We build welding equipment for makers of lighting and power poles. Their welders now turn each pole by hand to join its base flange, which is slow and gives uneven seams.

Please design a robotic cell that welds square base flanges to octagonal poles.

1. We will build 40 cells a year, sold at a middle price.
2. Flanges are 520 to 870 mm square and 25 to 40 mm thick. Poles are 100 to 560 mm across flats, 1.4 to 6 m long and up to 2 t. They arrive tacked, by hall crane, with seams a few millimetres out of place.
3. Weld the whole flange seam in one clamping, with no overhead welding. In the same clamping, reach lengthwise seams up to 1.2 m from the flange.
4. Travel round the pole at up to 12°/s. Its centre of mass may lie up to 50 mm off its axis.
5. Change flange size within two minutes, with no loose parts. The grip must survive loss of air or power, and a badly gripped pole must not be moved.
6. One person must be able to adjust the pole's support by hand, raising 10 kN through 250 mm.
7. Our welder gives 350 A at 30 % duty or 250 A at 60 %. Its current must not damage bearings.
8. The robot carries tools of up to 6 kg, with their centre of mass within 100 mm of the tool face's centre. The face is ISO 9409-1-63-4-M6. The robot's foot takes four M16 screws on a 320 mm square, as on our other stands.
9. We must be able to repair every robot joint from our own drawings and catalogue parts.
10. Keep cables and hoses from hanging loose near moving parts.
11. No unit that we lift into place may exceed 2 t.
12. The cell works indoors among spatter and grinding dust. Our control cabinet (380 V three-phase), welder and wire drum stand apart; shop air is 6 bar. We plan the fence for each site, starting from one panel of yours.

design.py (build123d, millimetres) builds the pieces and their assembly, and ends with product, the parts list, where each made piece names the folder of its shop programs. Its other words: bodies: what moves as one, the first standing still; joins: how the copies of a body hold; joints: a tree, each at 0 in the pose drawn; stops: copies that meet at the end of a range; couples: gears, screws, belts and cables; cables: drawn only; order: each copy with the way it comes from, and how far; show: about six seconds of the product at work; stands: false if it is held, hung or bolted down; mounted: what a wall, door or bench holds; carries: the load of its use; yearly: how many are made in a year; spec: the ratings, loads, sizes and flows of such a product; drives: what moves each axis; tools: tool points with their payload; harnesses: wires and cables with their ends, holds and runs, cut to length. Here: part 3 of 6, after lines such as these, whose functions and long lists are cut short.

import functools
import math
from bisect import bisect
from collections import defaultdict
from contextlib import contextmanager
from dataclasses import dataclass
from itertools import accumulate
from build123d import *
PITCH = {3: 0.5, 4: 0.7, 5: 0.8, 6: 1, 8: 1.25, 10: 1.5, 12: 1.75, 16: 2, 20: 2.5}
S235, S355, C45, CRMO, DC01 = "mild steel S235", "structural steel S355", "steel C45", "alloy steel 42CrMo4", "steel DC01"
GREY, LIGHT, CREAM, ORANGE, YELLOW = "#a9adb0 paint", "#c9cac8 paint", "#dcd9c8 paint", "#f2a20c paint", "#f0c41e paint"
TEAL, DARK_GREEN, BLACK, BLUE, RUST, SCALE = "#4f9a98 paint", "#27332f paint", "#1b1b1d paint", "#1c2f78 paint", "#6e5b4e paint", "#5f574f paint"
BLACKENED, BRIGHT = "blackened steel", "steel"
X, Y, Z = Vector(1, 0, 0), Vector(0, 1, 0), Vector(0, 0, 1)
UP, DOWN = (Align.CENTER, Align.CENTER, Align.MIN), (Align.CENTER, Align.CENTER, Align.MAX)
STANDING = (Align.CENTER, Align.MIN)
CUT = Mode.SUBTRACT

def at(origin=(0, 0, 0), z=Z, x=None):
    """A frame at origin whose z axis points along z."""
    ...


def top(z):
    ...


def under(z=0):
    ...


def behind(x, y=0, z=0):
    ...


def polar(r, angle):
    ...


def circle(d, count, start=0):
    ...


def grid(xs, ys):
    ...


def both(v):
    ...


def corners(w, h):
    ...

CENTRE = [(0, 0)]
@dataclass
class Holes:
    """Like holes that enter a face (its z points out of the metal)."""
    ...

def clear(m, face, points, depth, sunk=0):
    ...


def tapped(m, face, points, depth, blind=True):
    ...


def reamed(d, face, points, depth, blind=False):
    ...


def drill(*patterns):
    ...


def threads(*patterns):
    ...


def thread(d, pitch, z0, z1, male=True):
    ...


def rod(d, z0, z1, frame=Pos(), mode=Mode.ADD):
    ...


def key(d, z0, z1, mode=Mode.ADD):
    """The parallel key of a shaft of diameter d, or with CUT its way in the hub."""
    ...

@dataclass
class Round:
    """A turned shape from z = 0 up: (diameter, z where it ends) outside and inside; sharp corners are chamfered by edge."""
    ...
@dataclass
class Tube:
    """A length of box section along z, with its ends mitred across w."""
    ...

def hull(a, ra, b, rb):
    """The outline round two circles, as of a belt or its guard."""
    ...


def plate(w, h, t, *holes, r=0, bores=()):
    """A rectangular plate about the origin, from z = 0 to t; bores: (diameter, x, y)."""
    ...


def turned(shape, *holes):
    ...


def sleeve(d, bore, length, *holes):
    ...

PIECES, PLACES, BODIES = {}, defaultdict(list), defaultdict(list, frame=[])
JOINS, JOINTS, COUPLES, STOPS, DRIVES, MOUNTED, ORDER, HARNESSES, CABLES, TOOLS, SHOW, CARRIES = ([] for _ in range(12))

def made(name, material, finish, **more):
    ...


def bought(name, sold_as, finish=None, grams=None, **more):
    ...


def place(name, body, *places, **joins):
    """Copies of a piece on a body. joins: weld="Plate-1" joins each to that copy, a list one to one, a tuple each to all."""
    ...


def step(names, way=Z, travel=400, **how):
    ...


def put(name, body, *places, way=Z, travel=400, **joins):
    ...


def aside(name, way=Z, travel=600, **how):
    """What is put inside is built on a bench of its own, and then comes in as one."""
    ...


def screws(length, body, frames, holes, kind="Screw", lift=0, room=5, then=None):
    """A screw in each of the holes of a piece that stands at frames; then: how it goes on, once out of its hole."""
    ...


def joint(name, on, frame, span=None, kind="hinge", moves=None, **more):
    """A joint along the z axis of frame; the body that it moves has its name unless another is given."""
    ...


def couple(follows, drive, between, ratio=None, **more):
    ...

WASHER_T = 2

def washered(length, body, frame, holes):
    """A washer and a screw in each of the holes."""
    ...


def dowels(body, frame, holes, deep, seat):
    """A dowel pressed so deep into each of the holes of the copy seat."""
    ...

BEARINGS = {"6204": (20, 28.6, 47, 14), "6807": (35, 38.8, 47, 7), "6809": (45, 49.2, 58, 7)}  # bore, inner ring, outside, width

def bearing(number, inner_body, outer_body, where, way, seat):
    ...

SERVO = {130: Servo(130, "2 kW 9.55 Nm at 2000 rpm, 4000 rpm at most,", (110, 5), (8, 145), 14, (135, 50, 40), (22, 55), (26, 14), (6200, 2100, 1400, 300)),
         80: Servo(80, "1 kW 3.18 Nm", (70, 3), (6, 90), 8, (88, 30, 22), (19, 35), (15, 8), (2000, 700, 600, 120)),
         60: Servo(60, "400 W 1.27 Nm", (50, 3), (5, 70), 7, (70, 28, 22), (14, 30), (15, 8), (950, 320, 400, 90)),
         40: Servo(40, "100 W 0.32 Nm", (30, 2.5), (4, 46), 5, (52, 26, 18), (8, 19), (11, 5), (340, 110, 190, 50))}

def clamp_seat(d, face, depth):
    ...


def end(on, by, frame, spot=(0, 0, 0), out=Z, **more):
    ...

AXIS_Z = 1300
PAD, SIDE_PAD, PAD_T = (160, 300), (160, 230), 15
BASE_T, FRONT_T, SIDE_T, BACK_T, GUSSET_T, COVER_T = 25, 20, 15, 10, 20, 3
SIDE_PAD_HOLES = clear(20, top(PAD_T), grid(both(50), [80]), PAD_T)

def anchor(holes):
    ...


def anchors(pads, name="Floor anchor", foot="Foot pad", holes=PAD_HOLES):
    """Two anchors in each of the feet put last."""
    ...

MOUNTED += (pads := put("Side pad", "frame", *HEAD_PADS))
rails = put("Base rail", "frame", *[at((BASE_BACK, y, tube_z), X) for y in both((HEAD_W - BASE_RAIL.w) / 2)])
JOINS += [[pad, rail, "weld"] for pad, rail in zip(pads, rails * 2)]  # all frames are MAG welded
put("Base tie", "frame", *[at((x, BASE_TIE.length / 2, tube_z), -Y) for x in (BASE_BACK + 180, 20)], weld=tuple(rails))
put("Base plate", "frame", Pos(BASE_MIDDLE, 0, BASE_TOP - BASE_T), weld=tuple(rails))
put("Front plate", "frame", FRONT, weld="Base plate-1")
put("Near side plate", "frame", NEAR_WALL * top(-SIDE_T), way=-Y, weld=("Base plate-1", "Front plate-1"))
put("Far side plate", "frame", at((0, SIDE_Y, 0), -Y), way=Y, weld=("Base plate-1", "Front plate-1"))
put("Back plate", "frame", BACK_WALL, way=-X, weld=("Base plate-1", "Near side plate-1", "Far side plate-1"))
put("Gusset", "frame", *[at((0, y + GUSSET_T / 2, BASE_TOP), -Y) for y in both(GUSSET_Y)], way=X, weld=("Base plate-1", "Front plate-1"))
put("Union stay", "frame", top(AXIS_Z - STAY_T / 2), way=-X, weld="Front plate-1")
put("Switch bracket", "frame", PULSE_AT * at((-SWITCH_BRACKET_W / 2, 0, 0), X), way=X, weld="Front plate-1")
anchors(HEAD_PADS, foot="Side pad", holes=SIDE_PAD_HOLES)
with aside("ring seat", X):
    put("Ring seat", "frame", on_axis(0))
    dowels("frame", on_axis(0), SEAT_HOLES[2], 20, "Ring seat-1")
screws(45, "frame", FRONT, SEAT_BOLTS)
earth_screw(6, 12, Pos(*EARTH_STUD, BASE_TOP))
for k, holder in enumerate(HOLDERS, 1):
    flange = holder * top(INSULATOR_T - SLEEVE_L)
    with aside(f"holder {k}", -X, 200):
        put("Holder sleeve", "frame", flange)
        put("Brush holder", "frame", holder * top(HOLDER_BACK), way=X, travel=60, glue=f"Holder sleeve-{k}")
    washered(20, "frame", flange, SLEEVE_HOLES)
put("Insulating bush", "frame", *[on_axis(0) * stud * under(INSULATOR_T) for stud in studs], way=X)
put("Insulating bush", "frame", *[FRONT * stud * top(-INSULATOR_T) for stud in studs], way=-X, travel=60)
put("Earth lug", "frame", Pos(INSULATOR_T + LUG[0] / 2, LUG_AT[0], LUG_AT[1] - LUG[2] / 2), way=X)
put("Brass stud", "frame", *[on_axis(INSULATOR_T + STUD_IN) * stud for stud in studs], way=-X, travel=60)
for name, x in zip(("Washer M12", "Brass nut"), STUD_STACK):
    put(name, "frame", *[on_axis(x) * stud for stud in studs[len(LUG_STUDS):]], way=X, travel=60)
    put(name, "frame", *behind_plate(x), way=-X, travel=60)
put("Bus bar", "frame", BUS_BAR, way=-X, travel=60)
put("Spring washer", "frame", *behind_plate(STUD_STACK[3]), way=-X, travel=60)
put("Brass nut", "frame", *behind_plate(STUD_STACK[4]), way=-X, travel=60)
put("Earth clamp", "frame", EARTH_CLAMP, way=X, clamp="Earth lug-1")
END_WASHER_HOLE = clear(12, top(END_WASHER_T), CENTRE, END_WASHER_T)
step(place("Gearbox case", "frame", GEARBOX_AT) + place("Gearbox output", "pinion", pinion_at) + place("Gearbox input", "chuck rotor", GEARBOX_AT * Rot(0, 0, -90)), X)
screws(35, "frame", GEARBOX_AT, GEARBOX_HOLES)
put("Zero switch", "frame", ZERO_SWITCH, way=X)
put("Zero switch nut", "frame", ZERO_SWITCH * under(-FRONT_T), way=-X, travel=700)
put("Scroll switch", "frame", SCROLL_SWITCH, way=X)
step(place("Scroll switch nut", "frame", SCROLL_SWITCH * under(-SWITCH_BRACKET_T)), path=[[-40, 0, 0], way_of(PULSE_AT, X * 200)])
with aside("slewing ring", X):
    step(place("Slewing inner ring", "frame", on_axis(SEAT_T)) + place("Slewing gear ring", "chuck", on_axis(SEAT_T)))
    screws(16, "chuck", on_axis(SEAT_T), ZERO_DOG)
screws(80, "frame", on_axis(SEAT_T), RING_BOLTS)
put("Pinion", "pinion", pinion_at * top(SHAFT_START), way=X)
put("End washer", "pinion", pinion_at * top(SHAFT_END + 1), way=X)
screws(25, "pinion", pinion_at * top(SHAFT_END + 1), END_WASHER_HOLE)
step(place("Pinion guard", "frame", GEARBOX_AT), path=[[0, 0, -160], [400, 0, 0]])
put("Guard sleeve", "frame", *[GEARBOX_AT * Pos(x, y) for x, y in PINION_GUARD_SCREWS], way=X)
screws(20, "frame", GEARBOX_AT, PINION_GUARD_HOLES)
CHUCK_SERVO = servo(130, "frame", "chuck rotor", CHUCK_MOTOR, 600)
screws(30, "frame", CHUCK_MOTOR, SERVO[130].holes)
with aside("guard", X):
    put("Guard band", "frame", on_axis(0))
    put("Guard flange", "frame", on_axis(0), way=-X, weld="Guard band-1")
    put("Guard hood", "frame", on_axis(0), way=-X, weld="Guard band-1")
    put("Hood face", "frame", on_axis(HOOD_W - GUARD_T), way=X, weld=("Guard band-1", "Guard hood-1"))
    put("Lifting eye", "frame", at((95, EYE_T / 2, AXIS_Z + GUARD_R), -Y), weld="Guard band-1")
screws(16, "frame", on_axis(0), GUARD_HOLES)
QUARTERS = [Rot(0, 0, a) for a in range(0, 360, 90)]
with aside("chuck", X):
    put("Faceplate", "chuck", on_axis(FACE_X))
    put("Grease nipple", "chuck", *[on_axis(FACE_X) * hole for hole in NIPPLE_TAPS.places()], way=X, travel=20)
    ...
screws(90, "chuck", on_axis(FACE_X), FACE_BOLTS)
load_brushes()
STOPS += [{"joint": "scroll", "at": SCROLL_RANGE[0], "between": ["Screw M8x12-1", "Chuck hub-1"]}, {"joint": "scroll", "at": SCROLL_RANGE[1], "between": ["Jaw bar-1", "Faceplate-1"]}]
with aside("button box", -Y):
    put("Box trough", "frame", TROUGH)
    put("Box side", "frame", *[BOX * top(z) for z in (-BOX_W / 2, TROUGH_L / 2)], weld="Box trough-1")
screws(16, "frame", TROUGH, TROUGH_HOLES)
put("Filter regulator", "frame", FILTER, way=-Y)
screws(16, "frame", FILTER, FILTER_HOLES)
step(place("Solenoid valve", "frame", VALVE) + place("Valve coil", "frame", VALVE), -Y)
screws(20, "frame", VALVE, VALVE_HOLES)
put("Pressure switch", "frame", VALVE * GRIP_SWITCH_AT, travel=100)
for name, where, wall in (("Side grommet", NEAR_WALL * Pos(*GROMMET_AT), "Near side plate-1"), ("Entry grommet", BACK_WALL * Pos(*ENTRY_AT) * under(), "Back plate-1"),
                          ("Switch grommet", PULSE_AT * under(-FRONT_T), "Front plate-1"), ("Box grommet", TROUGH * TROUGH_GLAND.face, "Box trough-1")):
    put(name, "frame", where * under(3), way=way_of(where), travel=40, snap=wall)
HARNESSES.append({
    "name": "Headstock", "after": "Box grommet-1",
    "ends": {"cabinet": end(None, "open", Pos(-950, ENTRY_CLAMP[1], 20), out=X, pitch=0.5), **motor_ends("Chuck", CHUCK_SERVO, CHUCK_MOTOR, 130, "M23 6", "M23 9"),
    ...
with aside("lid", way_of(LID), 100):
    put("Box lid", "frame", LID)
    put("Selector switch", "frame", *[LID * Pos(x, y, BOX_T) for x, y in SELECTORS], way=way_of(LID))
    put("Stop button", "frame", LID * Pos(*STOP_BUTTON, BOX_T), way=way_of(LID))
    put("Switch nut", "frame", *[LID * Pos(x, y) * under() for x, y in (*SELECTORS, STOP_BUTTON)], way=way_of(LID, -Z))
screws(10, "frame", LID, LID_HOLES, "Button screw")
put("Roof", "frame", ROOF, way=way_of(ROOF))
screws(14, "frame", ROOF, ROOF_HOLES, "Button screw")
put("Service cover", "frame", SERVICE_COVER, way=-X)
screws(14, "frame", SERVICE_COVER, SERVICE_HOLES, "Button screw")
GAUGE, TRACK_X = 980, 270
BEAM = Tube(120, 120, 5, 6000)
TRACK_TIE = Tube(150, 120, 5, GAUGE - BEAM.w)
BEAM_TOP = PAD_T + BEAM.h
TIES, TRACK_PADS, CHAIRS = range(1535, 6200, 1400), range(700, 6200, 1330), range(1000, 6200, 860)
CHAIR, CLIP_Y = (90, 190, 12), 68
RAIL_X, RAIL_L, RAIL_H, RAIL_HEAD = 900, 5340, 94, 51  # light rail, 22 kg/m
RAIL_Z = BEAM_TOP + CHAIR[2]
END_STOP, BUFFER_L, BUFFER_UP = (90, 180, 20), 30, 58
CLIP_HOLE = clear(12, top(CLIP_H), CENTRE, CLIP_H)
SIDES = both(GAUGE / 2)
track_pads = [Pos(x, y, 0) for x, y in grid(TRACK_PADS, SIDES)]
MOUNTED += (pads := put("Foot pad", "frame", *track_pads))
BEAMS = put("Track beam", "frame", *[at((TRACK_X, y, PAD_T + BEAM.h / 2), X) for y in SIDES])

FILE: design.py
JOINS += [[pad, beam, "weld"] for pad, beam in zip(pads, BEAMS * len(TRACK_PADS))]
put("Track tie", "frame", *[at((x, TRACK_TIE.length / 2, PAD_T + BEAM.h / 2), -Y) for x in TIES], weld=tuple(BEAMS))
put("Rail chair", "frame", *[Pos(x, y, BEAM_TOP) for x, y in grid(CHAIRS, SIDES)], weld=BEAMS * len(CHAIRS))
put("End stop", "frame", *[at((x, y, BEAM_TOP + END_STOP[1] / 2), X) for x, y in grid((RAIL_X - END_STOP[2], RAIL_X + RAIL_L), SIDES)], weld=BEAMS * 2)
anchors(track_pads)
put("Rail", "frame", *[at((RAIL_X, y, RAIL_Z), X) for y in SIDES])
for x, way in ((RAIL_X, X), (RAIL_X + RAIL_L, -X)):
    put("Buffer", "frame", *[at((x, y, BEAM_TOP + END_STOP[1] / 2 + BUFFER_UP), way) for y in SIDES], way=way, travel=60)
clips = [Pos(x, y, RAIL_Z) * Rot(0, 0, a) * Pos(0, CLIP_Y) for x, y in grid(CHAIRS, SIDES) for a in (0, 180)]
put("Rail clip", "frame", *clips)
screws(30, "frame", clips, CLIP_HOLE, "Bolt")

# ================================================================ SUPPORT CARTS
CARTS = [(1215, 0), (2540, -60)]  # place along the track, height of the cradle
DECK, DECK_T, DECK_Z, SOLE_T = (560, 1100), 12, 450, 10
DECK_SIDE, DECK_END = Tube(40, 80, 3, 1030, (45, -45)), Tube(40, 80, 3, 490, (45, -45))
SOLE_Z = DECK_Z - DECK_T - DECK_SIDE.h - SOLE_T
WHEELBASE, TREAD_D, WHEEL_D, WHEEL_W, SHIM_T, CHEEK_T = 470, 84, 100, 72, 2, 15
WHEEL_PAD = (100, 130, 12)
AXLE_Z = RAIL_Z + RAIL_H + TREAD_D / 2
FORK_W = WHEEL_W + 2 * (2 * SHIM_T + CHEEK_T)
WHEEL = Round([(WHEEL_D, 8), (TREAD_D, WHEEL_W - 8), (WHEEL_D, WHEEL_W)], [(46.98, 14), (41, WHEEL_W - 14), (46.98, WHEEL_W)])  # seats for two 6204
# The axle's screw clamps cap, inner rings, spacer and two shims to the outer cheek alone. The cap slides in the inner cheek, which stands 4 mm off the wheel,
# so a fork that pulls in welding loads no bearing
CHEEK_HOLE = reamed(25, top(CHEEK_T), CENTRE, CHEEK_T)
AXLE_HEAD, AXLE_NECK, AXLE_CAP_L, AXLE_CAP_FLOOR = 10, CHEEK_HOLE.d - 0.1, 27, 6
AXLE = Round([(38, AXLE_HEAD), (AXLE_NECK, AXLE_HEAD + CHEEK_T - 1), (20, AXLE_HEAD + FORK_W)])
AXLE_TAP = tapped(8, top(AXLE.length), CENTRE, 20)
AXLE_CAP = Round([(AXLE_NECK, AXLE_CAP_L)], [(0, AXLE_CAP_FLOOR), (20.1, AXLE_CAP_L)], 0.3)
AXLE_CAP_HOLE = clear(8, under(), CENTRE, AXLE_CAP_FLOOR)
BEARING_GAP = WHEEL_W - 2 * BEARINGS["6204"][3]
WHEEL_SPACER = Round([(28, BEARING_GAP)], [(20.5, BEARING_GAP)])
POST_Y, POST_D = 205, 50
LIFT_HOLES = [(84, 0, y) for y in (-POST_Y, 0, POST_Y)]
SADDLE_BASE, SADDLE_TOP, SADDLE_H, SADDLE_WALL_T = (260, 580, 25), (172, 580, 22), 78, 10
SADDLE_Z = DECK_Z + SADDLE_BASE[2] + SADDLE_H + SADDLE_TOP[2]
SADDLE_BOLTS = grid(both(110), (-255, 0, 255))
DECK_HOLES = tapped(12, top(DECK_T), SADDLE_BOLTS, DECK_T, False)
SADDLE_BASE_HOLES = clear(12, top(SADDLE_BASE[2]), SADDLE_BOLTS, SADDLE_BASE[2])
JACK_BOLTS, BUSH_BOLTS = corners(120, 212), circle(98, 4, 45)
SADDLE_TOP_HOLES = [tapped(12, top(SADDLE_TOP[2]), JACK_BOLTS, SADDLE_TOP[2], False)] + [tapped(8, Pos(0, y, SADDLE_TOP[2]), BUSH_BOLTS, SADDLE_TOP[2], False) for y in both(POST_Y)]
LOCK_ARM, LOCK_Z, LOCK_GAP, LOCK_L = (52, 150, 20), RAIL_Z + RAIL_H - 13, 1, 55
LOCK_TAP = tapped(12, top(LOCK_ARM[2]), [(0, LOCK_Z - SOLE_Z + LOCK_ARM[1] / 2)], LOCK_ARM[2], False)


@made("Deck", S235, LIGHT)
def make_deck():
    return plate(*DECK, DECK_T, DECK_HOLES, r=4, bores=LIFT_HOLES)


@made("Deck side", S235, LIGHT)
def make_deck_side():
    return DECK_SIDE.make()


@made("Deck end", S235, LIGHT)
def make_deck_end():
    return DECK_END.make()


@made("Deck sole", S235, LIGHT)
def make_deck_sole():
    with BuildPart() as part:
        with BuildSketch():
            RectangleRounded(*DECK, 4)
            RectangleRounded(DECK[0] - 140, DECK[1] - 280, 20, mode=CUT)
        extrude(amount=SOLE_T)
    return part.part


@made("Wheel pad", S235, LIGHT)
def make_wheel_pad():
    return plate(*WHEEL_PAD, r=4)


@made("Wheel cheek", S235, LIGHT)
def make_wheel_cheek():
    with BuildPart() as part:
        with BuildSketch():
            Circle(32)
            Rectangle(64, SOLE_Z - WHEEL_PAD[2] - AXLE_Z, align=STANDING)
        extrude(amount=CHEEK_T)
        drill(CHEEK_HOLE)
    return part.part


@made("Wheel", C45, BRIGHT)
def make_wheel():
    return turned(WHEEL)


@made("Axle", C45, BRIGHT)
def make_axle():
    return turned(AXLE, AXLE_TAP)


@made("Axle cap", C45, BRIGHT)
def make_axle_cap():
    return turned(AXLE_CAP, AXLE_CAP_HOLE)


@made("Wheel spacer", C45, BRIGHT)
def make_wheel_spacer():
    return turned(WHEEL_SPACER)


@bought("Shim", "shim washer DIN 988 20x28x2", BRIGHT, 5)
def make_shim():
    return sleeve(28, 20.1, SHIM_T)


@made("Lock arm", S355, BLACK)
def make_lock_arm():
    return plate(*LOCK_ARM, LOCK_TAP)


@bought("Lock screw", "tommy screw DIN 6304 M12", "zinc steel", 110, threads=thread(12, PITCH[12], 0, LOCK_L - 15))
def make_lock_screw():
    with BuildPart() as part:
        rod(12, 0, LOCK_L - 15)
        rod(18, LOCK_L - 15, LOCK_L + 5)
        rod(8, -35, 35, at((0, 0, LOCK_L - 5), X))
    return part.part


@made("Saddle base", S235, LIGHT)
def make_saddle_base():
    return plate(*SADDLE_BASE, SADDLE_BASE_HOLES, r=3, bores=LIFT_HOLES)


@made("Saddle wall", S235, LIGHT)
def make_saddle_wall():
    return plate(SADDLE_TOP[1] - 2 * SADDLE_WALL_T, SADDLE_H, SADDLE_WALL_T)


@made("Saddle end", S235, LIGHT)
def make_saddle_end():
    return plate(SADDLE_TOP[0], SADDLE_H, SADDLE_WALL_T)


BUSH_D, BUSH_L, BUSH_FLANGE = 80, 100, 13
BUSH_HOLES = clear(8, top(BUSH_FLANGE), BUSH_BOLTS, BUSH_FLANGE, 8)


@made("Saddle top", S235, LIGHT)
def make_saddle_top():
    return plate(*SADDLE_TOP, *SADDLE_TOP_HOLES, bores=[(60, 0, 0)] + [(BUSH_D + 0.6, 0, y) for y in both(POST_Y)])


@bought("Guide bush", "flanged linear bearing LMK50UU", BRIGHT, 2200)
def make_guide_bush():
    with BuildPart() as part:
        with BuildSketch():
            RectangleRounded(92, 92, 12)
        extrude(amount=BUSH_FLANGE)
        rod(BUSH_D, BUSH_FLANGE - BUSH_L, 0)
        rod(POST_D, -BUSH_L, BUSH_L, mode=CUT)
        drill(BUSH_HOLES)
    return part.part


JACK = "worm gear screw jack 25 kN: worm gearbox 6:1 and self-locking lead screw Tr40x7"
JACK_H, JACK_FOOT, JACK_RATIO, JACK_LEAD = 175, 20, 6, 7  # 1.2 mm a turn; 62 N at the handle lift a tonne
WORM = at((0, -56, 90), X)
WHEEL_SEAT, WHEEL_HUB, HANDWHEEL_R = 166, 36, 130
CRADLE_Z, COLLAR = 860, Round([(80, 42)], [(POST_D, 42)], 1)
LIFT_DOWN = CRADLE_Z - COLLAR.length - SADDLE_Z - JACK_H
LIFT_UP = 250 - LIFT_DOWN
POST = Round([(POST_D - 0.04, CRADLE_Z + LIFT_UP - (SADDLE_Z + BUSH_FLANGE - BUSH_L))], edge=1)
POST_TAPS = [tapped(12, under(), CENTRE, 26), tapped(12, top(POST.length), CENTRE, 26)]
JACK_HOLES = clear(12, top(JACK_FOOT), JACK_BOLTS, JACK_FOOT)
WORM_TAP, SPINDLE_TAP = tapped(8, top(WHEEL_SEAT + WHEEL_HUB - 0.5), CENTRE, 18), tapped(12, top(0), CENTRE, 26)

@bought("Jack case", JACK, BLUE, 11000)
def make_jack_case():
    with BuildPart() as part:
        revolve(Round([(150, 100), (166, 130), (120, 160), (84, JACK_H)], edge=3).sketch(), Axis.Z)
        with BuildSketch():
            RectangleRounded(164, 244, 14)
        extrude(amount=JACK_FOOT)
        rod(60, -90, 90, WORM)
        for x, y in circle(142, 6):
            rod(13, 130, 138, Pos(x, y))
        for x, y in circle(102, 6, 30):
            rod(10, 160, 166, Pos(x, y))
        with Locations(top(129)), PolarLocations(66, 6, 30):
            Box(20, 8, 20, align=UP)
        rod(40.2, 0, JACK_H, mode=CUT)
        rod(80.1, 59.9, 120.1, mode=CUT)
        rod(33, -50.1, 50.1, WORM, CUT)
        rod(25.1, -90, 90, WORM, CUT)
        drill(JACK_HOLES)
    return part.part


@bought("Jack worm", JACK, BRIGHT, 1300, threads=threads(WORM_TAP))
def make_jack_worm():
    with BuildPart() as part:
        rod(31.8, -50, 50)
        rod(25, -130, WHEEL_SEAT)
        rod(20, WHEEL_SEAT, WHEEL_SEAT + WHEEL_HUB - 0.5)
        key(20, WHEEL_SEAT + 3, WHEEL_SEAT + WHEEL_HUB - 4)
        drill(WORM_TAP)
    return part.part


@bought("Jack worm wheel", JACK, "bronze", 1900)
def make_jack_worm_wheel():
    return sleeve(80, 40.1, 60)


@bought("Jack spindle", JACK, BRIGHT, 4300, threads=threads(SPINDLE_TAP))
def make_jack_spindle():
    with BuildPart() as part:
        rod(40, -440, -40)
        rod(POST_D - 0.04, -40, 0)
        drill(SPINDLE_TAP)
    return part.part


@bought("Handwheel", "three-spoke handwheel DIN 950, 280 mm, keyed bore 20, with handle", "chrome", 2600)
def make_handwheel():
    with BuildPart() as part:
        with BuildSketch(Plane.XZ):
            with Locations((HANDWHEEL_R, WHEEL_HUB / 2)):
                RectangleRounded(20, 22, 7)
        revolve(axis=Axis.Z)
        rod(46, 0, WHEEL_HUB)
        for angle in (-20, 100, 220):
            rod(14, 15, HANDWHEEL_R - 1, Rot(0, 0, angle) * at((0, 0, WHEEL_HUB / 2), X, Z))
        rod(13, WHEEL_HUB / 2 + 2, 100, Pos(*polar(HANDWHEEL_R, 240)))
        rod(20, 0, WHEEL_HUB, mode=CUT)
        key(20, 0, WHEEL_HUB, CUT)
    return part.part


CRADLE_W, CRADLE_H, CRADLE_BEAM, CRADLE_ARM, CRADLE_GAP, CRADLE_T = 850, 440, 108, 100, 110, 20
CRADLE_END, CRADLE_FLOOR_T, TRAY_Z, TRAY_L, TRAY_T = (CRADLE_GAP, 335, 10), 15, 78, 600, 5
CRADLE_INSIDE = CRADLE_W - 2 * CRADLE_END[2]
PIN_Y, PIN_Z, PIN_D = 360, 402.5, 22
CHAIN_PITCH, ROLLER_D, LINK_H, SPROCKET_TEETH, SPROCKET_T = 25.4, 15.9, 21, 10, 15  # ISO 606 16B-1
SPROCKET_R = CHAIN_PITCH / 2 / math.sin(math.pi / SPROCKET_TEETH)
RETURN_Y, RETURN_Z, KEEPER_R = 14 * CHAIN_PITCH, PIN_Z - 12 * CHAIN_PITCH, 19.5  # two more sprockets lead the chain back under the tray
POLE_AF = 560
SLING_R = POLE_AF / 2 / math.cos(math.pi / 8) + LINK_H / 2  # the chain clings to the pole's flats; it is drawn on the circle that the corners sweep
PIN_LOCKS = tapped(8, at((0, CRADLE_H, CRADLE_T / 2), Y), grid(both(PIN_Y), [0]), CRADLE_H - PIN_Z - 8, False)
CRADLE_SIDE_HOLES = [reamed(PIN_D, top(CRADLE_T), grid(both(PIN_Y), [PIN_Z]) + grid(both(RETURN_Y), [RETURN_Z]), CRADLE_T), PIN_LOCKS,
                     tapped(6, under(), grid(both(RETURN_Y), [KEEPER_R - RETURN_Z]), 12)]
PULLER_TAP = tapped(8, under(), CENTRE, 14)
KEEPER_HOLE = clear(6, under(), [(0, KEEPER_R)], 6)
FLOOR_HOLES = clear(12, top(CRADLE_FLOOR_T), grid([0], (-POST_Y, 0, POST_Y)), CRADLE_FLOOR_T)
PIN = Round([(54, 6), (PIN_D - 0.06, 6 + CRADLE_GAP + 2 * CRADLE_T)])
SPACER = (30, 23, (CRADLE_GAP - SPROCKET_T) / 2 - 0.2)


@made("Cradle side", S235, LIGHT)
def make_cradle_side():
    with BuildPart() as part:
        with BuildSketch() as outline:
            Rectangle(CRADLE_W, CRADLE_H, align=STANDING)
            with Locations((0, CRADLE_BEAM)):
                Rectangle(CRADLE_W - 2 * CRADLE_ARM, CRADLE_H, align=STANDING, mode=CUT)
            fillet(outline.vertices().group_by(Axis.Y)[1], 10)
            fillet(outline.vertices().group_by(Axis.Y)[-1], 20)
        extrude(amount=CRADLE_T)
        drill(*CRADLE_SIDE_HOLES)
    return part.part


@made("Cradle end", S235, LIGHT)
def make_cradle_end():
    return plate(*CRADLE_END)


@made("Cradle floor", S235, LIGHT)
def make_cradle_floor():
    return plate(CRADLE_GAP, CRADLE_INSIDE, CRADLE_FLOOR_T, FLOOR_HOLES)


@made("Cradle tray", S235, "dark grey paint")
def make_cradle_tray():
    return plate(CRADLE_GAP, TRAY_L, TRAY_T, bores=[(26, x, y) for x, y in FLOOR_HOLES.points])


@made("Collar", S235, LIGHT)
def make_collar():
    return turned(COLLAR)


@made("Guide post", "hardened shaft steel", "chrome")
def make_guide_post():
    return turned(POST, *POST_TAPS)


@made("Sprocket pin", CRMO, BRIGHT)
def make_sprocket_pin():
    return turned(PIN, PULLER_TAP)


@made("Return pin", CRMO, BRIGHT)
def make_return_pin():
    return turned(PIN, KEEPER_HOLE)


@bought("Sprocket bush", "PTFE-lined plain bush ISO 3547 22x25x15", "bronze", 12)
def make_sprocket_bush():
    return sleeve(SPROCKET_BORE.d + 0.04, PIN_D, SPROCKET_T)


@made("Sprocket spacer", S235, LIGHT)
def make_sprocket_spacer():
    return sleeve(*SPACER)


SPROCKET_BORE = reamed(25, top(SPROCKET_T), CENTRE, SPROCKET_T)


@made("Sprocket", C45, BLACKENED)
def make_sprocket():
    gap = hull((SPROCKET_R, 0), ROLLER_D / 2 + 0.1, (SPROCKET_R + 12, 0), ROLLER_D / 2 + 6)
    with BuildPart() as part:
        with BuildSketch():
            Circle(SPROCKET_R + 6)
            with PolarLocations(0, SPROCKET_TEETH):
                add(gap, mode=CUT)
        extrude(amount=SPROCKET_T)
        drill(SPROCKET_BORE)
    return part.part


def chain_rollers():
    """Roller centres of the endless sling: up one arm of the cradle, under the pole, down the other, and back through the beam."""
    axis = Vector(0, AXIS_Z - CRADLE_Z)
    seated = lambda centre, teeth: [Vector(centre) + Vector(polar(SPROCKET_R, k * 360 / SPROCKET_TEETH)) for k in teeth]
    flip = lambda p: Vector(-p.X, p.Y)

    def strand(*edges):
        path = Wire(edges)
        links = round(path.length / CHAIN_PITCH)
        return [path @ (k / links) for k in range(1, links)]

    low, high = seated((RETURN_Y, RETURN_Z), range(-3, 1)), seated((PIN_Y, PIN_Z), range(6))
    reach = high[-1] - axis
    touch = axis + Vector(polar(SLING_R, math.degrees(math.atan2(reach.Y, reach.X) - math.acos(SLING_R / reach.length))))
    side = low + strand(Edge.make_line(low[-1], high[0])) + high
    sling = strand(Edge.make_line(high[-1], touch), Edge.make_three_point_arc(touch, axis - Y * SLING_R, flip(touch)), Edge.make_line(flip(touch), flip(high[-1])))
    return side + sling + [flip(p) for p in side[::-1]] + strand(Edge.make_line(flip(low[0]), low[0]))


# The sling is set to the pole by the eight pitches between its two connecting links. With them it carries poles of 450 to 600 across,
# without them 60 to 490: each clear of the cradle's sides, and within the jack's stroke of the chuck's axis
CONNECTING_LINKS = (5, 13)


@bought("Sling chain", "roller chain 16B-1 with an offset link and two spring-clip connecting links", BLACKENED, 7200)
def make_sling_chain():
    rollers = chain_rollers()
    with BuildPart() as part:
        with Locations(*rollers):
            Cylinder(ROLLER_D / 2, 34)
        for k, (a, b) in enumerate(zip(rollers, rollers[1:] + rollers[:1])):
            link = hull((a.X, a.Y), LINK_H / 2, (b.X, b.Y), LINK_H / 2)
            with BuildSketch(*[Plane.XY.offset(z - 1.5) for z in both(10.5 + 3.5 * (k % 2))]):
                add(link)
        extrude(amount=3, dir=Z)
        for a, b in (rollers[k:k + 2] for k in CONNECTING_LINKS):
            extrude(top(15) * hull((a.X, a.Y), LINK_H / 2 - 1, (b.X, b.Y), LINK_H / 2 - 1), 1.6, Z)
    return part.part


def cart(n, x, lift):
    body, cradle_body, base = f"cart {n}", f"cradle {n}", Pos(x, 0, 0)
    saddle, cradle = base * top(SADDLE_Z), base * top(CRADLE_Z + lift)
    with aside(body, travel=400):
        sole, = put("Deck sole", body, base * top(SOLE_Z))
        middle = base * top(SOLE_Z + SOLE_T + DECK_SIDE.h / 2)
        frame = put("Deck side", body, *[middle * q * at((-DECK_END.length / 2, DECK_SIDE.length / 2, 0), -Y) for q in QUARTERS[::2]], weld=sole)
        frame += put("Deck end", body, *[middle * q * at((-DECK_SIDE.length / 2, DECK_END.length / 2, 0), -Y) for q in QUARTERS[1::2]], weld=(sole, *frame))
        put("Deck", body, base * top(DECK_Z - DECK_T), weld=tuple(frame))
        spots = corners(WHEELBASE, GAUGE)
        pads = put("Wheel pad", body, *[base * Pos(u, v, SOLE_Z - WHEEL_PAD[2]) for u, v in spots], way=-Z, weld=sole)
        put("Wheel cheek", body, *[base * at((u, v + side, AXLE_Z), -Y) for side in (FORK_W / 2, CHEEK_T - FORK_W / 2) for u, v in spots], way=-Z, weld=pads * 2)
        arm, = put("Lock arm", body, base * at((0, -GAUGE / 2 - 35, SOLE_Z - LOCK_ARM[1] / 2), -Y), way=-Z, weld=sole)
        lock = base * at((0, -(GAUGE + RAIL_HEAD) / 2 - LOCK_GAP, LOCK_Z), -Y)
        screw, = put("Lock screw", f"lock {n}", lock * Rot(0, 0, 45), way=-Y)
        shut = -360 * LOCK_GAP / PITCH[12]
        joint(f"lock {n}", body, lock, (shut, 18 * 360), "screw", pitch=PITCH[12], comes_out=True)
        STOPS.append({"joint": f"lock {n}", "at": shut, "between": [screw, "Rail-1"]})
        for k, (u, v) in enumerate(spots, 1):
            wheel_body, out = f"wheel {n}{'abcd'[k - 1]}", Y * math.copysign(1, v)
            hub = base * at((u, v, AXLE_Z), -out)
            with aside(wheel_body, -Z, 150):
                wheel, = put("Wheel", wheel_body, hub * top(-WHEEL_W / 2))
                bearing("6204", body, wheel_body, hub * top(-WHEEL_W / 2), out, wheel)
                put("Wheel spacer", body, hub * top(-BEARING_GAP / 2), way=-out, travel=80)
                bearing("6204", body, wheel_body, hub * under(WHEEL_W / 2), -out, wheel)
            for shim in (0, SHIM_T):
                put("Shim", body, hub * under(-WHEEL_W / 2 - shim), way=-Z)
            axle = hub * top(-FORK_W / 2 - AXLE_HEAD)
            put("Axle", body, axle, way=out)
            cap = hub * under(WHEEL_W / 2 + AXLE_CAP_L)
            put("Axle cap", body, cap, way=-out, travel=40)
            screws(25, body, cap, AXLE_CAP_HOLE)
            joint(wheel_body, body, base * at((u, v, AXLE_Z), Y))
        with aside(f"saddle {n}"):
            foot, = put("Saddle base", body, base * top(DECK_Z))
            middle = saddle * top(-SADDLE_TOP[2] - SADDLE_H / 2)
            walls = put("Saddle wall", body, *[middle * q * at((-SADDLE_TOP[0] / 2, 0, 0), X) for q in QUARTERS[::2]], weld=foot)
            walls += put("Saddle end", body, *[middle * q * at((-SADDLE_TOP[1] / 2, 0, 0), X) for q in QUARTERS[1::2]], weld=foot)
            put("Saddle top", body, saddle * top(-SADDLE_TOP[2]), weld=tuple(walls))
        washered(40, body, base * top(DECK_Z), SADDLE_BASE_HOLES)
        guides = [saddle * Pos(0, y) for y in both(POST_Y)]
        bushes = put("Guide bush", body, *guides)
        screws(20, body, guides, BUSH_HOLES)
        case, worm, nut, spindle = step(place("Jack case", body, saddle) + place("Jack worm", f"handwheel {n}", saddle * WORM)
                                        + place("Jack worm wheel", f"jack nut {n}", saddle * top(60)) + place("Jack spindle", cradle_body, cradle))
        screws(35, body, saddle, JACK_HOLES)
        put("Handwheel", f"handwheel {n}", saddle * WORM * top(WHEEL_SEAT), way=X)
        put("Washer M8", f"handwheel {n}", saddle * WORM * top(WHEEL_SEAT + WHEEL_HUB), way=X)
        screws(16, f"handwheel {n}", saddle * WORM, WORM_TAP, lift=WASHER_T + 0.5)
        posts = [cradle * Pos(0, y, -POST.length) for y in both(POST_Y)]
        with aside(cradle_body, travel=700):
            floor, = put("Cradle floor", cradle_body, cradle)
            cheeks = [cradle * at((u, 0, 0), X) for u in (-CRADLE_GAP / 2 - CRADLE_T, CRADLE_GAP / 2)]
            sides = tuple(put("Cradle side", cradle_body, *cheeks, weld=floor))
            put("Cradle tray", cradle_body, cradle * top(TRAY_Z), weld=sides)
            put("Cradle end", cradle_body, *[cradle * q * at((-CRADLE_W / 2, 0, CRADLE_END[1] / 2), X) for q in QUARTERS[1::2]], travel=500, weld=sides)
            collars = put("Collar", cradle_body, *[cradle * Pos(u, v, -COLLAR.length) for u, v in FLOOR_HOLES.points], way=-Z, weld=floor)
            put("Guide post", cradle_body, *posts, way=-Z)
            screws(35, cradle_body, cradle, clear(12, top(CRADLE_FLOOR_T), FLOOR_HOLES.points[::2], CRADLE_FLOOR_T))
            sprockets, head = {}, CRADLE_GAP / 2 + CRADLE_T + PIN.outer[0][1]
            for letters, y, z in (("cd", RETURN_Y, RETURN_Z), ("ab", PIN_Y, PIN_Z)):
                idlers = [cradle * at((0, v, z), X) for v in both(y)]
                for name, idler in zip((f"sprocket {n}{letter}" for letter in letters), idlers):
                    with aside(name):
                        sprockets[name], = put("Sprocket", name, idler * top(-SPROCKET_T / 2))
                        put("Sprocket bush", name, idler * top(-SPROCKET_T / 2), way=X, travel=40, press=sprockets[name])
                    joint(name, cradle_body, idler)
                put("Sprocket spacer", cradle_body, *[idler * top(u) for idler in idlers for u in (-CRADLE_GAP / 2, CRADLE_GAP / 2 - SPACER[2])])
                if z == PIN_Z:
                    put("Sprocket pin", cradle_body, *[idler * under(head) for idler in idlers], way=X)
                    screws(30, cradle_body, cheeks, PIN_LOCKS, "Bolt", 30 - (CRADLE_H - PIN_Z - PIN_D / 2))
                else:
                    put("Return pin", cradle_body, *[idler * top(-head) for idler in idlers], way=-X)
                    screws(16, cradle_body, [idler * top(-head) for idler in idlers], KEEPER_HOLE)
        screws(35, cradle_body, cradle, clear(12, top(CRADLE_FLOOR_T), CENTRE, CRADLE_FLOOR_T), room=CRADLE_BEAM)
        chain, = step(place("Sling chain", cradle_body, cradle * at(z=X)), in_place="threaded")
        first = sprockets.pop(f"sprocket {n}a")
        for name, sprocket in sprockets.items():
            couple(name, f"sprocket {n}a", [sprocket, first], belt=chain)
        washers = put("End washer", cradle_body, *[post * under() for post in posts], way=-Z)
        screws(25, cradle_body, [post * under() for post in posts], END_WASHER_HOLE)
    stroke = (-LIFT_DOWN - lift, LIFT_UP - lift)
    joint(cradle_body, body, saddle, stroke, "slide", holds_by=[spindle, case])
    joint(f"jack nut {n}", body, saddle)
    joint(f"handwheel {n}", body, saddle * WORM)
    couple(f"jack nut {n}", cradle_body, [nut, spindle], -360 / JACK_LEAD, unit=True)
    couple(f"handwheel {n}", f"jack nut {n}", [worm, nut], JACK_RATIO, unit=True)
    STOPS.extend({"joint": cradle_body, "at": end, "between": pair} for end, pair in zip(stroke, ([collars[1], case], [washers[0], bushes[0]])))


CART_REACH, CART_GAP = (WHEELBASE + TREAD_D) / 2 + BUFFER_L, CARTS[1][0] - CARTS[0][0] - WHEELBASE - WHEEL_PAD[0]
CART_RUNS = [(RAIL_X + CART_REACH - CARTS[0][0], CART_GAP), (-CART_GAP, RAIL_X + RAIL_L - CART_REACH - CARTS[1][0])]
for n, ((x, lift), run) in enumerate(zip(CARTS, CART_RUNS), 1):
    joint(f"cart {n}", "frame", at((x, 0, AXLE_Z), X), run, "slide", lifts_off=True)
    cart(n, x, lift)
STOPS += [{"joint": "cart 1", "at": CART_RUNS[0][0], "between": ["Wheel-1", "Buffer-1"]}, {"joint": "cart 1", "at": CART_GAP, "between": ["Wheel pad-3", "Wheel pad-5"]},
          {"joint": "cart 2", "at": -CART_GAP, "between": ["Wheel pad-5", "Wheel pad-3"]}, {"joint": "cart 2", "at": CART_RUNS[1][1], "between": ["Wheel-7", "Buffer-3"]}]
CARRIES += [{"on": [f"Sprocket pin-{k}" for k in (1, 2, 3, 4)], "newtons": 20000}]

# ================================================================ STEP, STAND AND FENCE
STEP = Pos(635, -570, 0)  # middle of its far edge
STEP_W, STEP_D, STEP_H, TREAD_T, TREAD_PITCH, STEP_TUBE = 540, 590, 470, 5, 36, 40
STEP_RAIL = Tube(STEP_TUBE, STEP_TUBE, 3, STEP_W)
STEP_LEG = Tube(STEP_TUBE, STEP_TUBE, 3, STEP_H - TREAD_T - STEP_TUBE)
BRACE_RUN, BRACE_ANGLE = STEP_D - TREAD_T - 2 * STEP_TUBE, 39
STEP_BRACE = Tube(STEP_TUBE, STEP_TUBE, 3, BRACE_RUN / math.cos(math.radians(BRACE_ANGLE)), (BRACE_ANGLE, BRACE_ANGLE))
STEP_RUNG = Tube(STEP_TUBE, STEP_TUBE, 3, STEP_W - 2 * STEP_TUBE)


@made("Step rail", S235, "dark grey paint")
def make_step_rail():
    return STEP_RAIL.make()


@made("Step leg", S235, "dark grey paint")
def make_step_leg():
    return STEP_LEG.make()


@made("Step brace", S235, "dark grey paint")
def make_step_brace():
    return STEP_BRACE.make()


@made("Step rung", S235, "dark grey paint")
def make_step_rung():
    return STEP_RUNG.make()


def chequer_plate(w, h):
    nx, ny = int(w // TREAD_PITCH), int(h // TREAD_PITCH)
    lozenges = [Pos((i - (nx - 1) / 2) * TREAD_PITCH, (j - (ny - 1) / 2) * TREAD_PITCH) * Rot(0, 0, 45 + 90 * (i + j)) for i, j in grid(range(nx), range(ny))]
    with BuildPart() as part:
        Box(w, h, TREAD_T, align=UP)
        with BuildSketch(Plane.XY.offset(TREAD_T)):
            with Locations(*lozenges):
                Polygon((-15, 0), (0, -4), (15, 0), (0, 4))
        extrude(amount=1.5)
    return part.part


@bought("Step tread", "rolled chequer plate 5 mm, cut to 540 x 590", SCALE, 13000, material=S235)
def make_step_tread():
    return chequer_plate(STEP_W, STEP_D)


@bought("Step riser", "rolled chequer plate 5 mm, cut to 540 x 465", "#3a302b paint", 10200, material=S235)
def make_step_riser():
    return chequer_plate(STEP_W, STEP_H - TREAD_T)


with aside("step"):
    half, edge = STEP_TUBE / 2, (STEP_W - STEP_TUBE) / 2
    legs = put("Step leg", "frame", *[STEP * Pos(u, -half) for u in both(edge)])
    high, = put("Step rail", "frame", STEP * at((-STEP_W / 2, -half, STEP_LEG.length + half), X), weld=tuple(legs))
    slant = STEP * at((0, -STEP_TUBE - BRACE_RUN, 28), Vector(0, *polar(1, BRACE_ANGLE)), Vector(0, *polar(1, BRACE_ANGLE + 90)))
    braces = tuple(put("Step brace", "frame", *[slant * Pos(0, u) for u in both(edge)], way=-Y, weld=high))
    put("Step rung", "frame", slant * at((0, -STEP_RUNG.length / 2, STEP_BRACE.length / 2), Y), weld=braces)
    low, = put("Step rail", "frame", STEP * at((-STEP_W / 2, TREAD_T + half - STEP_D, half), X), way=-Y, weld=braces)
    put("Step riser", "frame", STEP * at((0, TREAD_T - STEP_D, (STEP_H - TREAD_T) / 2), -Y), way=-Y, weld=low)
    put("Step tread", "frame", STEP * Pos(0, -STEP_D / 2, STEP_H - TREAD_T), weld=(high, "Step riser-1"))
MOUNTED += [*legs, low]  # the step only stands on the floor

STAND = Pos(1688, 1915, 0)
STAND_FOOT, STAND_TOP, STAND_TUBE, STAND_RIB_T = (470, 440, 20), (340, 340, 20), Tube(250, 250, 6, 700), 15
STAND_FOOT_HOLES = clear(20, top(STAND_FOOT[2]), corners(390, 360), STAND_FOOT[2])
STAND_TOP_HOLES = tapped(16, top(STAND_TOP[2]), corners(290, 290), STAND_TOP[2], False)


@made("Stand foot", S235, CREAM)
def make_stand_foot():
    return plate(*STAND_FOOT, STAND_FOOT_HOLES, r=5)


@made("Stand tube", S235, CREAM)
def make_stand_tube():
    return STAND_TUBE.make()


@made("Stand top", S235, CREAM)
def make_stand_top():
    return plate(*STAND_TOP, STAND_TOP_HOLES, r=25, bores=[(130, 0, 0)])


@made("Stand rib", S235, CREAM)
def make_stand_rib():
    with BuildPart() as part:
        with BuildSketch():
            Polygon((0, 0), (85, 0), (25, 380), (0, 380), align=None)
        extrude(amount=STAND_RIB_T)
    return part.part


MOUNTED += put("Stand foot", "frame", STAND)  # it only stands on the floor
put("Stand tube", "frame", STAND * top(STAND_FOOT[2]), weld="Stand foot-1")
put("Stand rib", "frame", *[STAND * q * at((STAND_TUBE.w / 2, v + STAND_RIB_T / 2, STAND_FOOT[2]), -Y) for q in QUARTERS for v in both(82)], travel=800, weld=("Stand foot-1", "Stand tube-1"))
put("Stand top", "frame", STAND * top(STAND_FOOT[2] + STAND_TUBE.length), weld="Stand tube-1")

FENCE_W, FENCE_H, FENCE_TUBE, FENCE_FOOT, MESH_PITCH, MESH_WIRE = 1000, 1850, 40, (60, 200, 8), (50, 60), 4
FENCE = Pos(2078 + FENCE_W / 2, 2060, 0)
FENCE_POST, FENCE_RAIL = Tube(FENCE_TUBE, FENCE_TUBE, 2, FENCE_H - FENCE_FOOT[2]), Tube(FENCE_TUBE, FENCE_TUBE, 2, FENCE_W - 2 * FENCE_TUBE)
FENCE_RAILS = (60, FENCE_H - FENCE_TUBE / 2)
FENCE_BOLTS = Holes(at((0, -FENCE_TUBE / 2, 0), -Y), grid([0], (420, 1450)), 11, FENCE_POST.wall, screw=8)  # in rivet nuts, for the clips of the next panel
RIVET_NUT_HEAD, RIVET_NUT_L = 1.5, 13
FENCE_FOOT_HOLES = clear(10, top(FENCE_FOOT[2]), grid([0], both(70)), FENCE_FOOT[2])


@made("Fence foot", S235, ORANGE)
def make_fence_foot():
    return plate(*FENCE_FOOT, FENCE_FOOT_HOLES, r=5)


@bought("Fence anchor", "chemical floor anchor M10 with nut and washer", "zinc steel", 22)
def make_fence_anchor():
    return anchor(FENCE_FOOT_HOLES)


@made("Fence post", S235, ORANGE)
def make_fence_post():
    with BuildPart() as part:
        add(FENCE_POST.make())
        drill(FENCE_BOLTS)
    return part.part


@bought("Rivet nut", "flat-head blind rivet nut M8, steel", "zinc steel", 6, threads=thread(8, PITCH[8], RIVET_NUT_HEAD, -RIVET_NUT_L, False))
def make_rivet_nut():  # its bulge behind the wall is left off
    with BuildPart() as part:
        rod(15, 0, RIVET_NUT_HEAD)
        rod(FENCE_BOLTS.d, -RIVET_NUT_L, 0)
        rod(8, -RIVET_NUT_L, RIVET_NUT_HEAD, mode=CUT)
    return part.part


@made("Fence rail", S235, ORANGE)
def make_fence_rail():
    return FENCE_RAIL.make()


@bought("Fence mesh", "welded wire mesh 50 x 60 x 4", ORANGE, 6200, material=S235)
def make_fence_mesh():
    w, h = FENCE_W - 1.5 * FENCE_TUBE, FENCE_RAILS[1] - FENCE_RAILS[0]
    with BuildPart() as part:
        with BuildSketch():
            Rectangle(w, h)
            with GridLocations(*MESH_PITCH, int(w // MESH_PITCH[0]), int(h // MESH_PITCH[1])):
                Rectangle(MESH_PITCH[0] - MESH_WIRE, MESH_PITCH[1] - MESH_WIRE, mode=CUT)
        extrude(amount=MESH_WIRE)
    return part.part


ends = [FENCE * Pos(u, 0) for u in both((FENCE_W - FENCE_TUBE) / 2)]
MOUNTED += (feet := put("Fence foot", "frame", *ends))
fence = tuple(put("Fence post", "frame", *[end * top(FENCE_FOOT[2]) for end in ends], weld=feet))
fence += tuple(put("Fence rail", "frame", *[FENCE * at((-FENCE_RAIL.length / 2, 0, z), X) for z in FENCE_RAILS], way=Y, weld=fence))
put("Fence mesh", "frame", FENCE * at((0, -FENCE_TUBE / 2, sum(FENCE_RAILS) / 2), -Y), way=-Y, weld=fence)
for name, post in zip(fence, PLACES["Fence post"]):
    put("Rivet nut", "frame", *[post * hole for hole in FENCE_BOLTS.places()], way=-Y, travel=30, crimp=name)
screws(20, "frame", PLACES["Fence post"], FENCE_BOLTS, "Bolt", RIVET_NUT_HEAD)
anchors(ends, "Fence anchor", "Fence foot", FENCE_FOOT_HOLES)

# ---------------------------------------------------------------- sculpted bodies
def outline_at(x, y0, y1, z0, z1, n, mid, slope):
    """The outline across X at x: y0 to y1 wide at height mid, z0 to z1 high. n: 2 an ellipse, 6 nearly square. Both halves lean in from mid by the draft."""
    y, half, edges = (y0 + y1) / 2, (y1 - y0) / 2, []
    for high in (z1 - mid, z0 - mid):
        lean = min(slope * abs(high), 0.6 * half)
        turns = [k * math.pi / 400 for k in range(401)]
        rise = [abs(math.sin(t)) ** (2 / n) if 0 < k < 400 else 0 for k, t in enumerate(turns)]
        fine = [Vector(x, y + (half - lean * r) * math.copysign(abs(math.cos(t)) ** (2 / n), math.cos(t)), mid + high * r) for t, r in zip(turns, rise)]
        run = [0, *accumulate((b - a).length for a, b in zip(fine, fine[1:]))]
        spots = [(bisect(run, s := run[-1] * k / 12) - 1, s) for k in range(1, 12)]
        points = [fine[0], *(fine[i] + (fine[i + 1] - fine[i]) * ((s - run[i]) / (run[i + 1] - run[i])) for i, s in spots), fine[-1]]
        ways = [Vector(0, -lean, way * high).normalized() * (run[-1] / 12) for way in (1, -1)]
        edges.append(Edge.make_spline(points, ways, parameters=list(range(13)), scale=False))
    return Wire(edges)


def barrel_end(row, depth):
    """Rows that close an end as a barrel about z."""
    x, y0, y1, z0, z1, n, mid = row
    y, out = (y0 + y1) / 2, []
    for f in (0.12, 0.2, 0.3, 0.4, 0.5, 0.6, 0.7, 0.8, 0.87, 0.93, 0.97, 0.99, 1):
        fz = 1 - (1 - f) ** 4 * 1.3
        out.append((x + depth * (1 - math.sqrt(1 - f * f)), y + (y0 - y) * f, y + (y1 - y) * f, mid + (z0 - mid) * fz, mid + (z1 - mid) * fz, n, mid))
    return out


def even(rows):
    """Rows at even steps, on curves that pass through the given ones and never overshoot them."""
    steps = [math.hypot(b[0] - a[0], max(abs(v - u) for u, v in zip(a[1:5], b[1:5]))) for a, b in zip(rows, rows[1:])]
    rates = [[(v - u) / h for u, v in zip(a, b)] for a, b, h in zip(rows, rows[1:], steps)]
    slopes = [rates[0], *([2 * p * q / (p + q) if p * q > 0 else 0 for p, q in zip(a, b)] for a, b in zip(rates, rates[1:])), rates[-1]]
    out, count = [], min(max(round(sum(steps) / 15), 20), 40)
    for i in range(count):
        s, k = i * sum(steps) / (count - 1), 0
        while k < len(steps) - 1 and s > steps[k]:
            s, k = s - steps[k], k + 1
        t, h = s / steps[k], steps[k]
        out.append([(1 + 2 * t) * (1 - t) ** 2 * a + t * (1 - t) ** 2 * h * p + t * t * (3 - 2 * t) * b + t * t * (t - 1) * h * q for a, b, p, q in zip(rows[k], rows[k + 1], slopes[k], slopes[k + 1])])
    return out


def lofted(rows, plane=Plane.XY, mid=0, barrels=None, draft=1.5):
    """A smooth solid along the plane's X through rows (x, y0, y1, z0, z1, n), parted at z = mid; barrels: the radii of its two round ends."""
    rows = [(*r, mid) for r in rows]
    if barrels:
        rows = barrel_end(rows[0], barrels[0]) + rows[1:-1] + barrel_end(rows[-1], -barrels[1])[::-1]
    rows = even(rows)
    near = [(rows[max(k - 1, 0)], rows[min(k + 1, len(rows) - 1)]) for k in range(len(rows))]
    steep = [min(math.hypot(1, max(abs(b[1] - a[1]), abs(b[2] - a[2])) / (b[0] - a[0])), 4) for a, b in near]
    return Solid.make_loft([plane * outline_at(*r, math.tan(math.radians(draft)) * s) for r, s in zip(rows, steep)])


def blend(radius, where=lambda middle: True):
    """Fillets the hollow corners of the casting that is being built."""
    solid, sides = solids()[0], {}
    for face in solid.faces():
        for edge in face.edges():
            sides.setdefault(edge, []).append(face)
    normals = {edge: [face.normal_at(edge @ 0.5) for face in pair] for edge, pair in sides.items() if len(pair) == 2 and where(edge @ 0.5)}
    fillet([edge for edge, (a, b) in normals.items() if a.dot(b) < 0.9 and solid.is_inside(edge @ 0.5 + (a - b).normalized() * 0.3)], radius)


def frustum(d0, d1, z0, z1, frame=Pos(), mode=Mode.ADD):
    with Locations(frame * top(z0)):
        Cone(d0 / 2, d1 / 2, z1 - z0, align=UP, mode=mode)


def drafted_pad(frame, w, h, height, r=10, taper=2):
    with BuildSketch(Plane(frame)) as foot:
        RectangleRounded(w, h, r)
    extrude(foot.sketch, height, taper=taper)


@dataclass
class Pocket:
    """What the mill takes away above a floor: round (w across), or w by h with round corners."""
    floor: Location
    depth: float
    w: float
    h: float = 0
    r: float = 10


def mill(*pockets):
    for pocket in pockets:
        with BuildSketch(Plane(pocket.floor)) as floor:
            RectangleRounded(pocket.w, pocket.h, pocket.r) if pocket.h else Circle(pocket.w / 2)
        extrude(floor.sketch, pocket.depth, mode=CUT)


# ================================================================ COLUMN
# It stands so far out that the shoulder clears the fully opened, turning jaws at every angle of J1.
COLUMN_AT, ARM_Z = Pos(130, 1130, 0), 920
COLUMN_FOOT, COLUMN_FLANGE, COLUMN_TOP, COLUMN_WAY = (440, 520, 25), (390, 390, 20), (390, 390, 22), 200
COLUMN_Z, COLUMN_PAD_AT = PAD_T + COLUMN_FOOT[2], (205, 170)
COLUMN = Tube(320, 320, 10, ARM_Z - COLUMN_TOP[2] - COLUMN_FLANGE[2] - COLUMN_Z)
ARM_BOLTS, ARM_DOWELS = corners(320, 320), grid([170], both(132))
TOP_BOLTS = clear(12, under(), corners(360, 190) + corners(190, 360), COLUMN_FLANGE[2])
COLUMN_HOLES = [tapped(16, top(COLUMN_TOP[2]), ARM_BOLTS, COLUMN_TOP[2], False), reamed(12, top(COLUMN_TOP[2]), ARM_DOWELS, COLUMN_TOP[2]), tapped(12, under(), TOP_BOLTS.points, COLUMN_TOP[2], False)]
WINDOW, PANEL, PANEL_SCREWS = (186, 100), (228, 120, 4), corners(208, 84)
PANEL_UP, BRIDGE_UP, BRIDGE, TRUNK_D = 90, 290, (COLUMN.h - 2 * COLUMN.wall, 40, 8), 34  # the arm's harness comes down the column, to a clamp on a bridge and the panel under it
WINDOWS = [behind(-COLUMN.w / 2, 0, z) for z in (PANEL_UP, BRIDGE_UP)]
WINDOW_POCKETS = [Pocket(face * top(-COLUMN.wall - 1), COLUMN.wall + 1, *WINDOW) for face in WINDOWS]
WINDOW_TAPS = [tapped(5, face, PANEL_SCREWS, COLUMN.wall, False) for face in WINDOWS]
BRIDGE_HOLES = clamp_seat(TRUNK_D, top(BRIDGE[2]), BRIDGE[2])
HAND_COVER_HOLES = clear(5, top(COVER_T), PANEL_SCREWS, COVER_T)

@made("Column foot", S235, GREY)
def make_column_foot():
    return plate(*COLUMN_FOOT, r=10, bores=[(30, 0, 0)])  # a drain


@made("Column tube", S235, GREY)
def make_column_tube():
    with BuildPart() as part:
        add(COLUMN.make())
        mill(*WINDOW_POCKETS)
        drill(*WINDOW_TAPS)
    return part.part


@made("Clamp bridge", S235, GREY)
def make_clamp_bridge():
    return plate(*BRIDGE, BRIDGE_HOLES)


@made("Hand cover", DC01, BLACK)
def make_hand_cover():  # over the hand holes in the column and in the arm's base
    return plate(*PANEL[:2], COVER_T, HAND_COVER_HOLES, r=6)


@made("Column flange", S235, GREY)
def make_column_flange():
    return plate(*COLUMN_FLANGE, TOP_BOLTS, r=20, bores=[(COLUMN_WAY, 0, 0)])


@made("Column top", S235, GREY)
def make_column_top():  # faced by itself, then levelled on a bed of steel-filled epoxy and bolted to the welded column
    return plate(*COLUMN_TOP, *COLUMN_HOLES, r=20, bores=[(COLUMN_WAY, 0, 0)])


column_pads = [COLUMN_AT * Pos(0, y) * side * Pos(0, COLUMN_PAD_AT[0]) for y in both(COLUMN_PAD_AT[1]) for side in QUARTERS[1::2]]
COLUMN_ON = COLUMN_AT * top(COLUMN_Z)
BRIDGE_FACE = COLUMN_ON * behind(TRUNK_D / 2, 0, BRIDGE_UP)
MOUNTED += (pads := put("Side pad", "frame", *column_pads))
put("Column foot", "frame", COLUMN_AT * top(PAD_T), weld=tuple(pads))
with aside("column"):
    put("Column tube", "frame", COLUMN_ON, weld="Column foot-1")
    put("Clamp bridge", "frame", BRIDGE_FACE * top(-BRIDGE[2]), way=-Z, weld="Column tube-1")
put("Column flange", "frame", COLUMN_ON * top(COLUMN.length), weld="Column tube-1")
put("Column top", "frame", COLUMN_AT * top(ARM_Z - COLUMN_TOP[2]))
screws(40, "frame", COLUMN_ON * top(COLUMN.length), TOP_BOLTS)
dowels("frame", COLUMN_AT * top(ARM_Z - COLUMN_TOP[2]), COLUMN_HOLES[1], 19, "Column top-1")
anchors(column_pads, foot="Side pad", holes=SIDE_PAD_HOLES)

# ================================================================ SIX-AXIS ARM
J2_OUT, J2_UP, UPPER_ARM, J4_UP, FOREARM, FLANGE = 195, 422, 800, 175, 1000.5, 112
POSE = {"J1": -14, "J2": -37, "J3": 17.5, "J4": 0, "J5": 98, "J6": -45}
LIMITS = {"J1": (-165, 165), "J2": (-80, 135), "J3": (-155, 81), "J4": (-180, 180), "J5": (-130, 130), "J6": (-360, 360)}  # forward and down count positive
BASE = COLUMN_AT * top(ARM_Z)
TURRET = BASE * Rot(0, 0, POSE["J1"])
UPPER = TURRET * Pos(J2_OUT, 0, J2_UP) * Rot(0, POSE["J2"], 0)
ELBOW = UPPER * top(UPPER_ARM) * Rot(0, POSE["J3"], 0)
FORE = ELBOW * top(J4_UP) * Rot(POSE["J4"], 0, 0)
WRIST = FORE * Pos(FOREARM, 0, 0) * Rot(0, POSE["J5"], 0)
HAND = WRIST * Rot(POSE["J6"], 0, 0)
OUTPUT_Y = -100  # where the upper arm meets the J2 and J3 reducers
UPRIGHT = Plane((0, 0, 0), x_dir=Z, z_dir=Y)


def mark(face):
    """A witness mark. Those on both sides of a joint line up at its zero, from which the encoder's turns are counted anew"""
    return Holes(face * top(1), CENTRE, 3, 3, blind=True)


# ---------------------------------------------------------------- reducers: input side on z = 0, output face on top
# Their seats and the motors' are sealed with liquid gasket; their bolt circles are evenly spaced
@dataclass
class Reducer:
    sold_as: str
    ratio: float
    case: list  # (diameter, z where it ends); the widest step is the flange
    length: float
    core: float  # diameter of the carrier in the case
    head: float  # diameter of the output face
    case_bolts: Holes
    output_bolts: tuple  # thread, places, depth
    input: tuple  # diameter, bore, how far it stands out
    hollow: bool
    grams: tuple  # case, bearing, seal, output, input

    @property
    def output_taps(self):
        m, points, depth = self.output_bolts
        return tapped(m, top(self.length), points, depth)

    def output_holes(self, face, depth, sunk=0):
        return clear(self.output_bolts[0], face, self.output_bolts[1], depth, sunk)

    @property
    def race(self):
        """Inner and outer diameter, and both ends, of the output bearing."""
        end, size = self.case[-1][1], self.core / 12
        return self.core - size, self.core + size, 0.7 * end - size, 0.7 * end

    @property
    def seal(self):
        end = self.case[-1][1]
        return 1.1 * self.core, 0.88 * end, end


REDUCER = {
    "J1": Reducer("hollow cycloidal reducer RV-100C 36.75:1 with angular-contact bearings", 36.75, [(210, 12), (250, 42), (210, 64)], 73, 170, 170,
                  clear(10, top(42), circle(231, 9, 20), 30), (12, circle(135, 8), 24), (96, 66, 4), True, (8200, 800, 50, 8300, 2100)),
    "J2": Reducer("cycloidal reducer RV-100N 121:1 with angular-contact bearings", 121, [(160, 14), (189, 44), (160, 72)], 80, 132, 132,
                  clear(8, top(44), circle(175, 12, 15), 30), (10, circle(100, 10), 20), (36, 22, 12), False, (4900, 390, 30, 7700, 550)),
    "J3": Reducer("cycloidal reducer RV-42N 126:1 with angular-contact bearings", 126, [(133, 12), (159, 36), (133, 57)], 65, 110, 110,
                  clear(6, top(36), circle(147, 12, 15), 24), (8, circle(72, 8), 16), (30, 19, 6), False, (2300, 220, 20, 3500, 260)),
    "J4": Reducer("hollow strain wave reducer size 32 50:1 with crossed-roller bearing", 50, [(120, 8), (142, 20), (120, 47)], 62, 96, 118,
                  clear(5, under(8), circle(132, 8, 22.5), 12), (5, circle(107, 8, 22.5), 10), (46, 36, 20), True, (1300, 150, 10, 2100, 340)),
    "J5": Reducer("flat strain wave reducer size 17 80:1 with crossed-roller bearing", 80, [(62, 21)], 25, 44, 44,
                  tapped(3, under(), circle(55, 8, 22.5), 7), (4, circle(30, 6), 8), (8, 0, 20), False, (200, 15, 1, 230, 17)),
    "J6": Reducer("large-bore strain wave reducer 90 mm 50:1 with crossed-roller bearing", 50, [(76, 2), (90, 12), (76, 17)], 23, 62, 76,
                  clear(3, top(12), circle(83, 8, 22.5), 10), (3, circle(68, 8, 22.5), 5), (44, 40, 10), True, (290, 25, 2, 300, 55))}
SEAL_SQUEEZE, PILOT_PLAY = 0.13, 0.02  # the seats are H7
case_seat, output_seat = (lambda j: REDUCER[j].case[0][0] + PILOT_PLAY), (lambda j: REDUCER[j].head + PILOT_PLAY)
motor_seat = lambda size: SERVO[size].pilot[0] + PILOT_PLAY
J1_WHEEL_BOLTS = circle(81, 6)
J1_SLEEVE_TAPS = tapped(5, under(-REDUCER["J1"].input[2]), J1_WHEEL_BOLTS, 10)


def make_reducer_case(unit):
    with BuildPart() as part:
        revolve(Round(unit.case, [(unit.core + 1, unit.case[-1][1])]).sketch(), Axis.Z)
        rod(*unit.race[1:], mode=CUT)
        rod(*unit.seal, mode=CUT)
        drill(unit.case_bolts)
    return part.part


def make_reducer_bearing(unit):
    with BuildPart() as part:
        rod(*unit.race[1:])
        rod(unit.race[0], 0, unit.length, mode=CUT)
    return part.part


def make_reducer_seal(unit):
    with BuildPart() as part:
        rod(*unit.seal)
        rod(unit.core - SEAL_SQUEEZE * (unit.seal[0] - unit.core), 0, unit.length, mode=CUT)
    return part.part


def make_reducer_output(unit):
    inner, _, z0, z1 = unit.race
    outside = [(unit.core, z0 - 0.05), (inner - 0.06, z1 + 0.05), (unit.core, unit.case[-1][1] + 0.5), (unit.head, unit.length)]
    inside = [(unit.input[0] + 0.1, unit.length - 9.1), (unit.input[0] + 4.1, unit.length - 5.9), (unit.input[1], unit.length)]
    return turned(Round(outside, inside, 0), unit.output_taps)


def make_reducer_input(unit):
    d, bore, out = unit.input
    with BuildPart() as part:
        rod(d, -out, unit.length - 9)
        rod(d + 4, unit.length - 9, unit.length - 6)
        if unit.hollow:
            rod(bore, -out, unit.length, mode=CUT)
        elif bore:
            rod(bore, -out, 31, mode=CUT)
            key(bore, -out, 31, CUT)
        else:
            key(d, 1 - out, -8)
        if unit is REDUCER["J1"]:
            drill(J1_SLEEVE_TAPS)
    return part.part
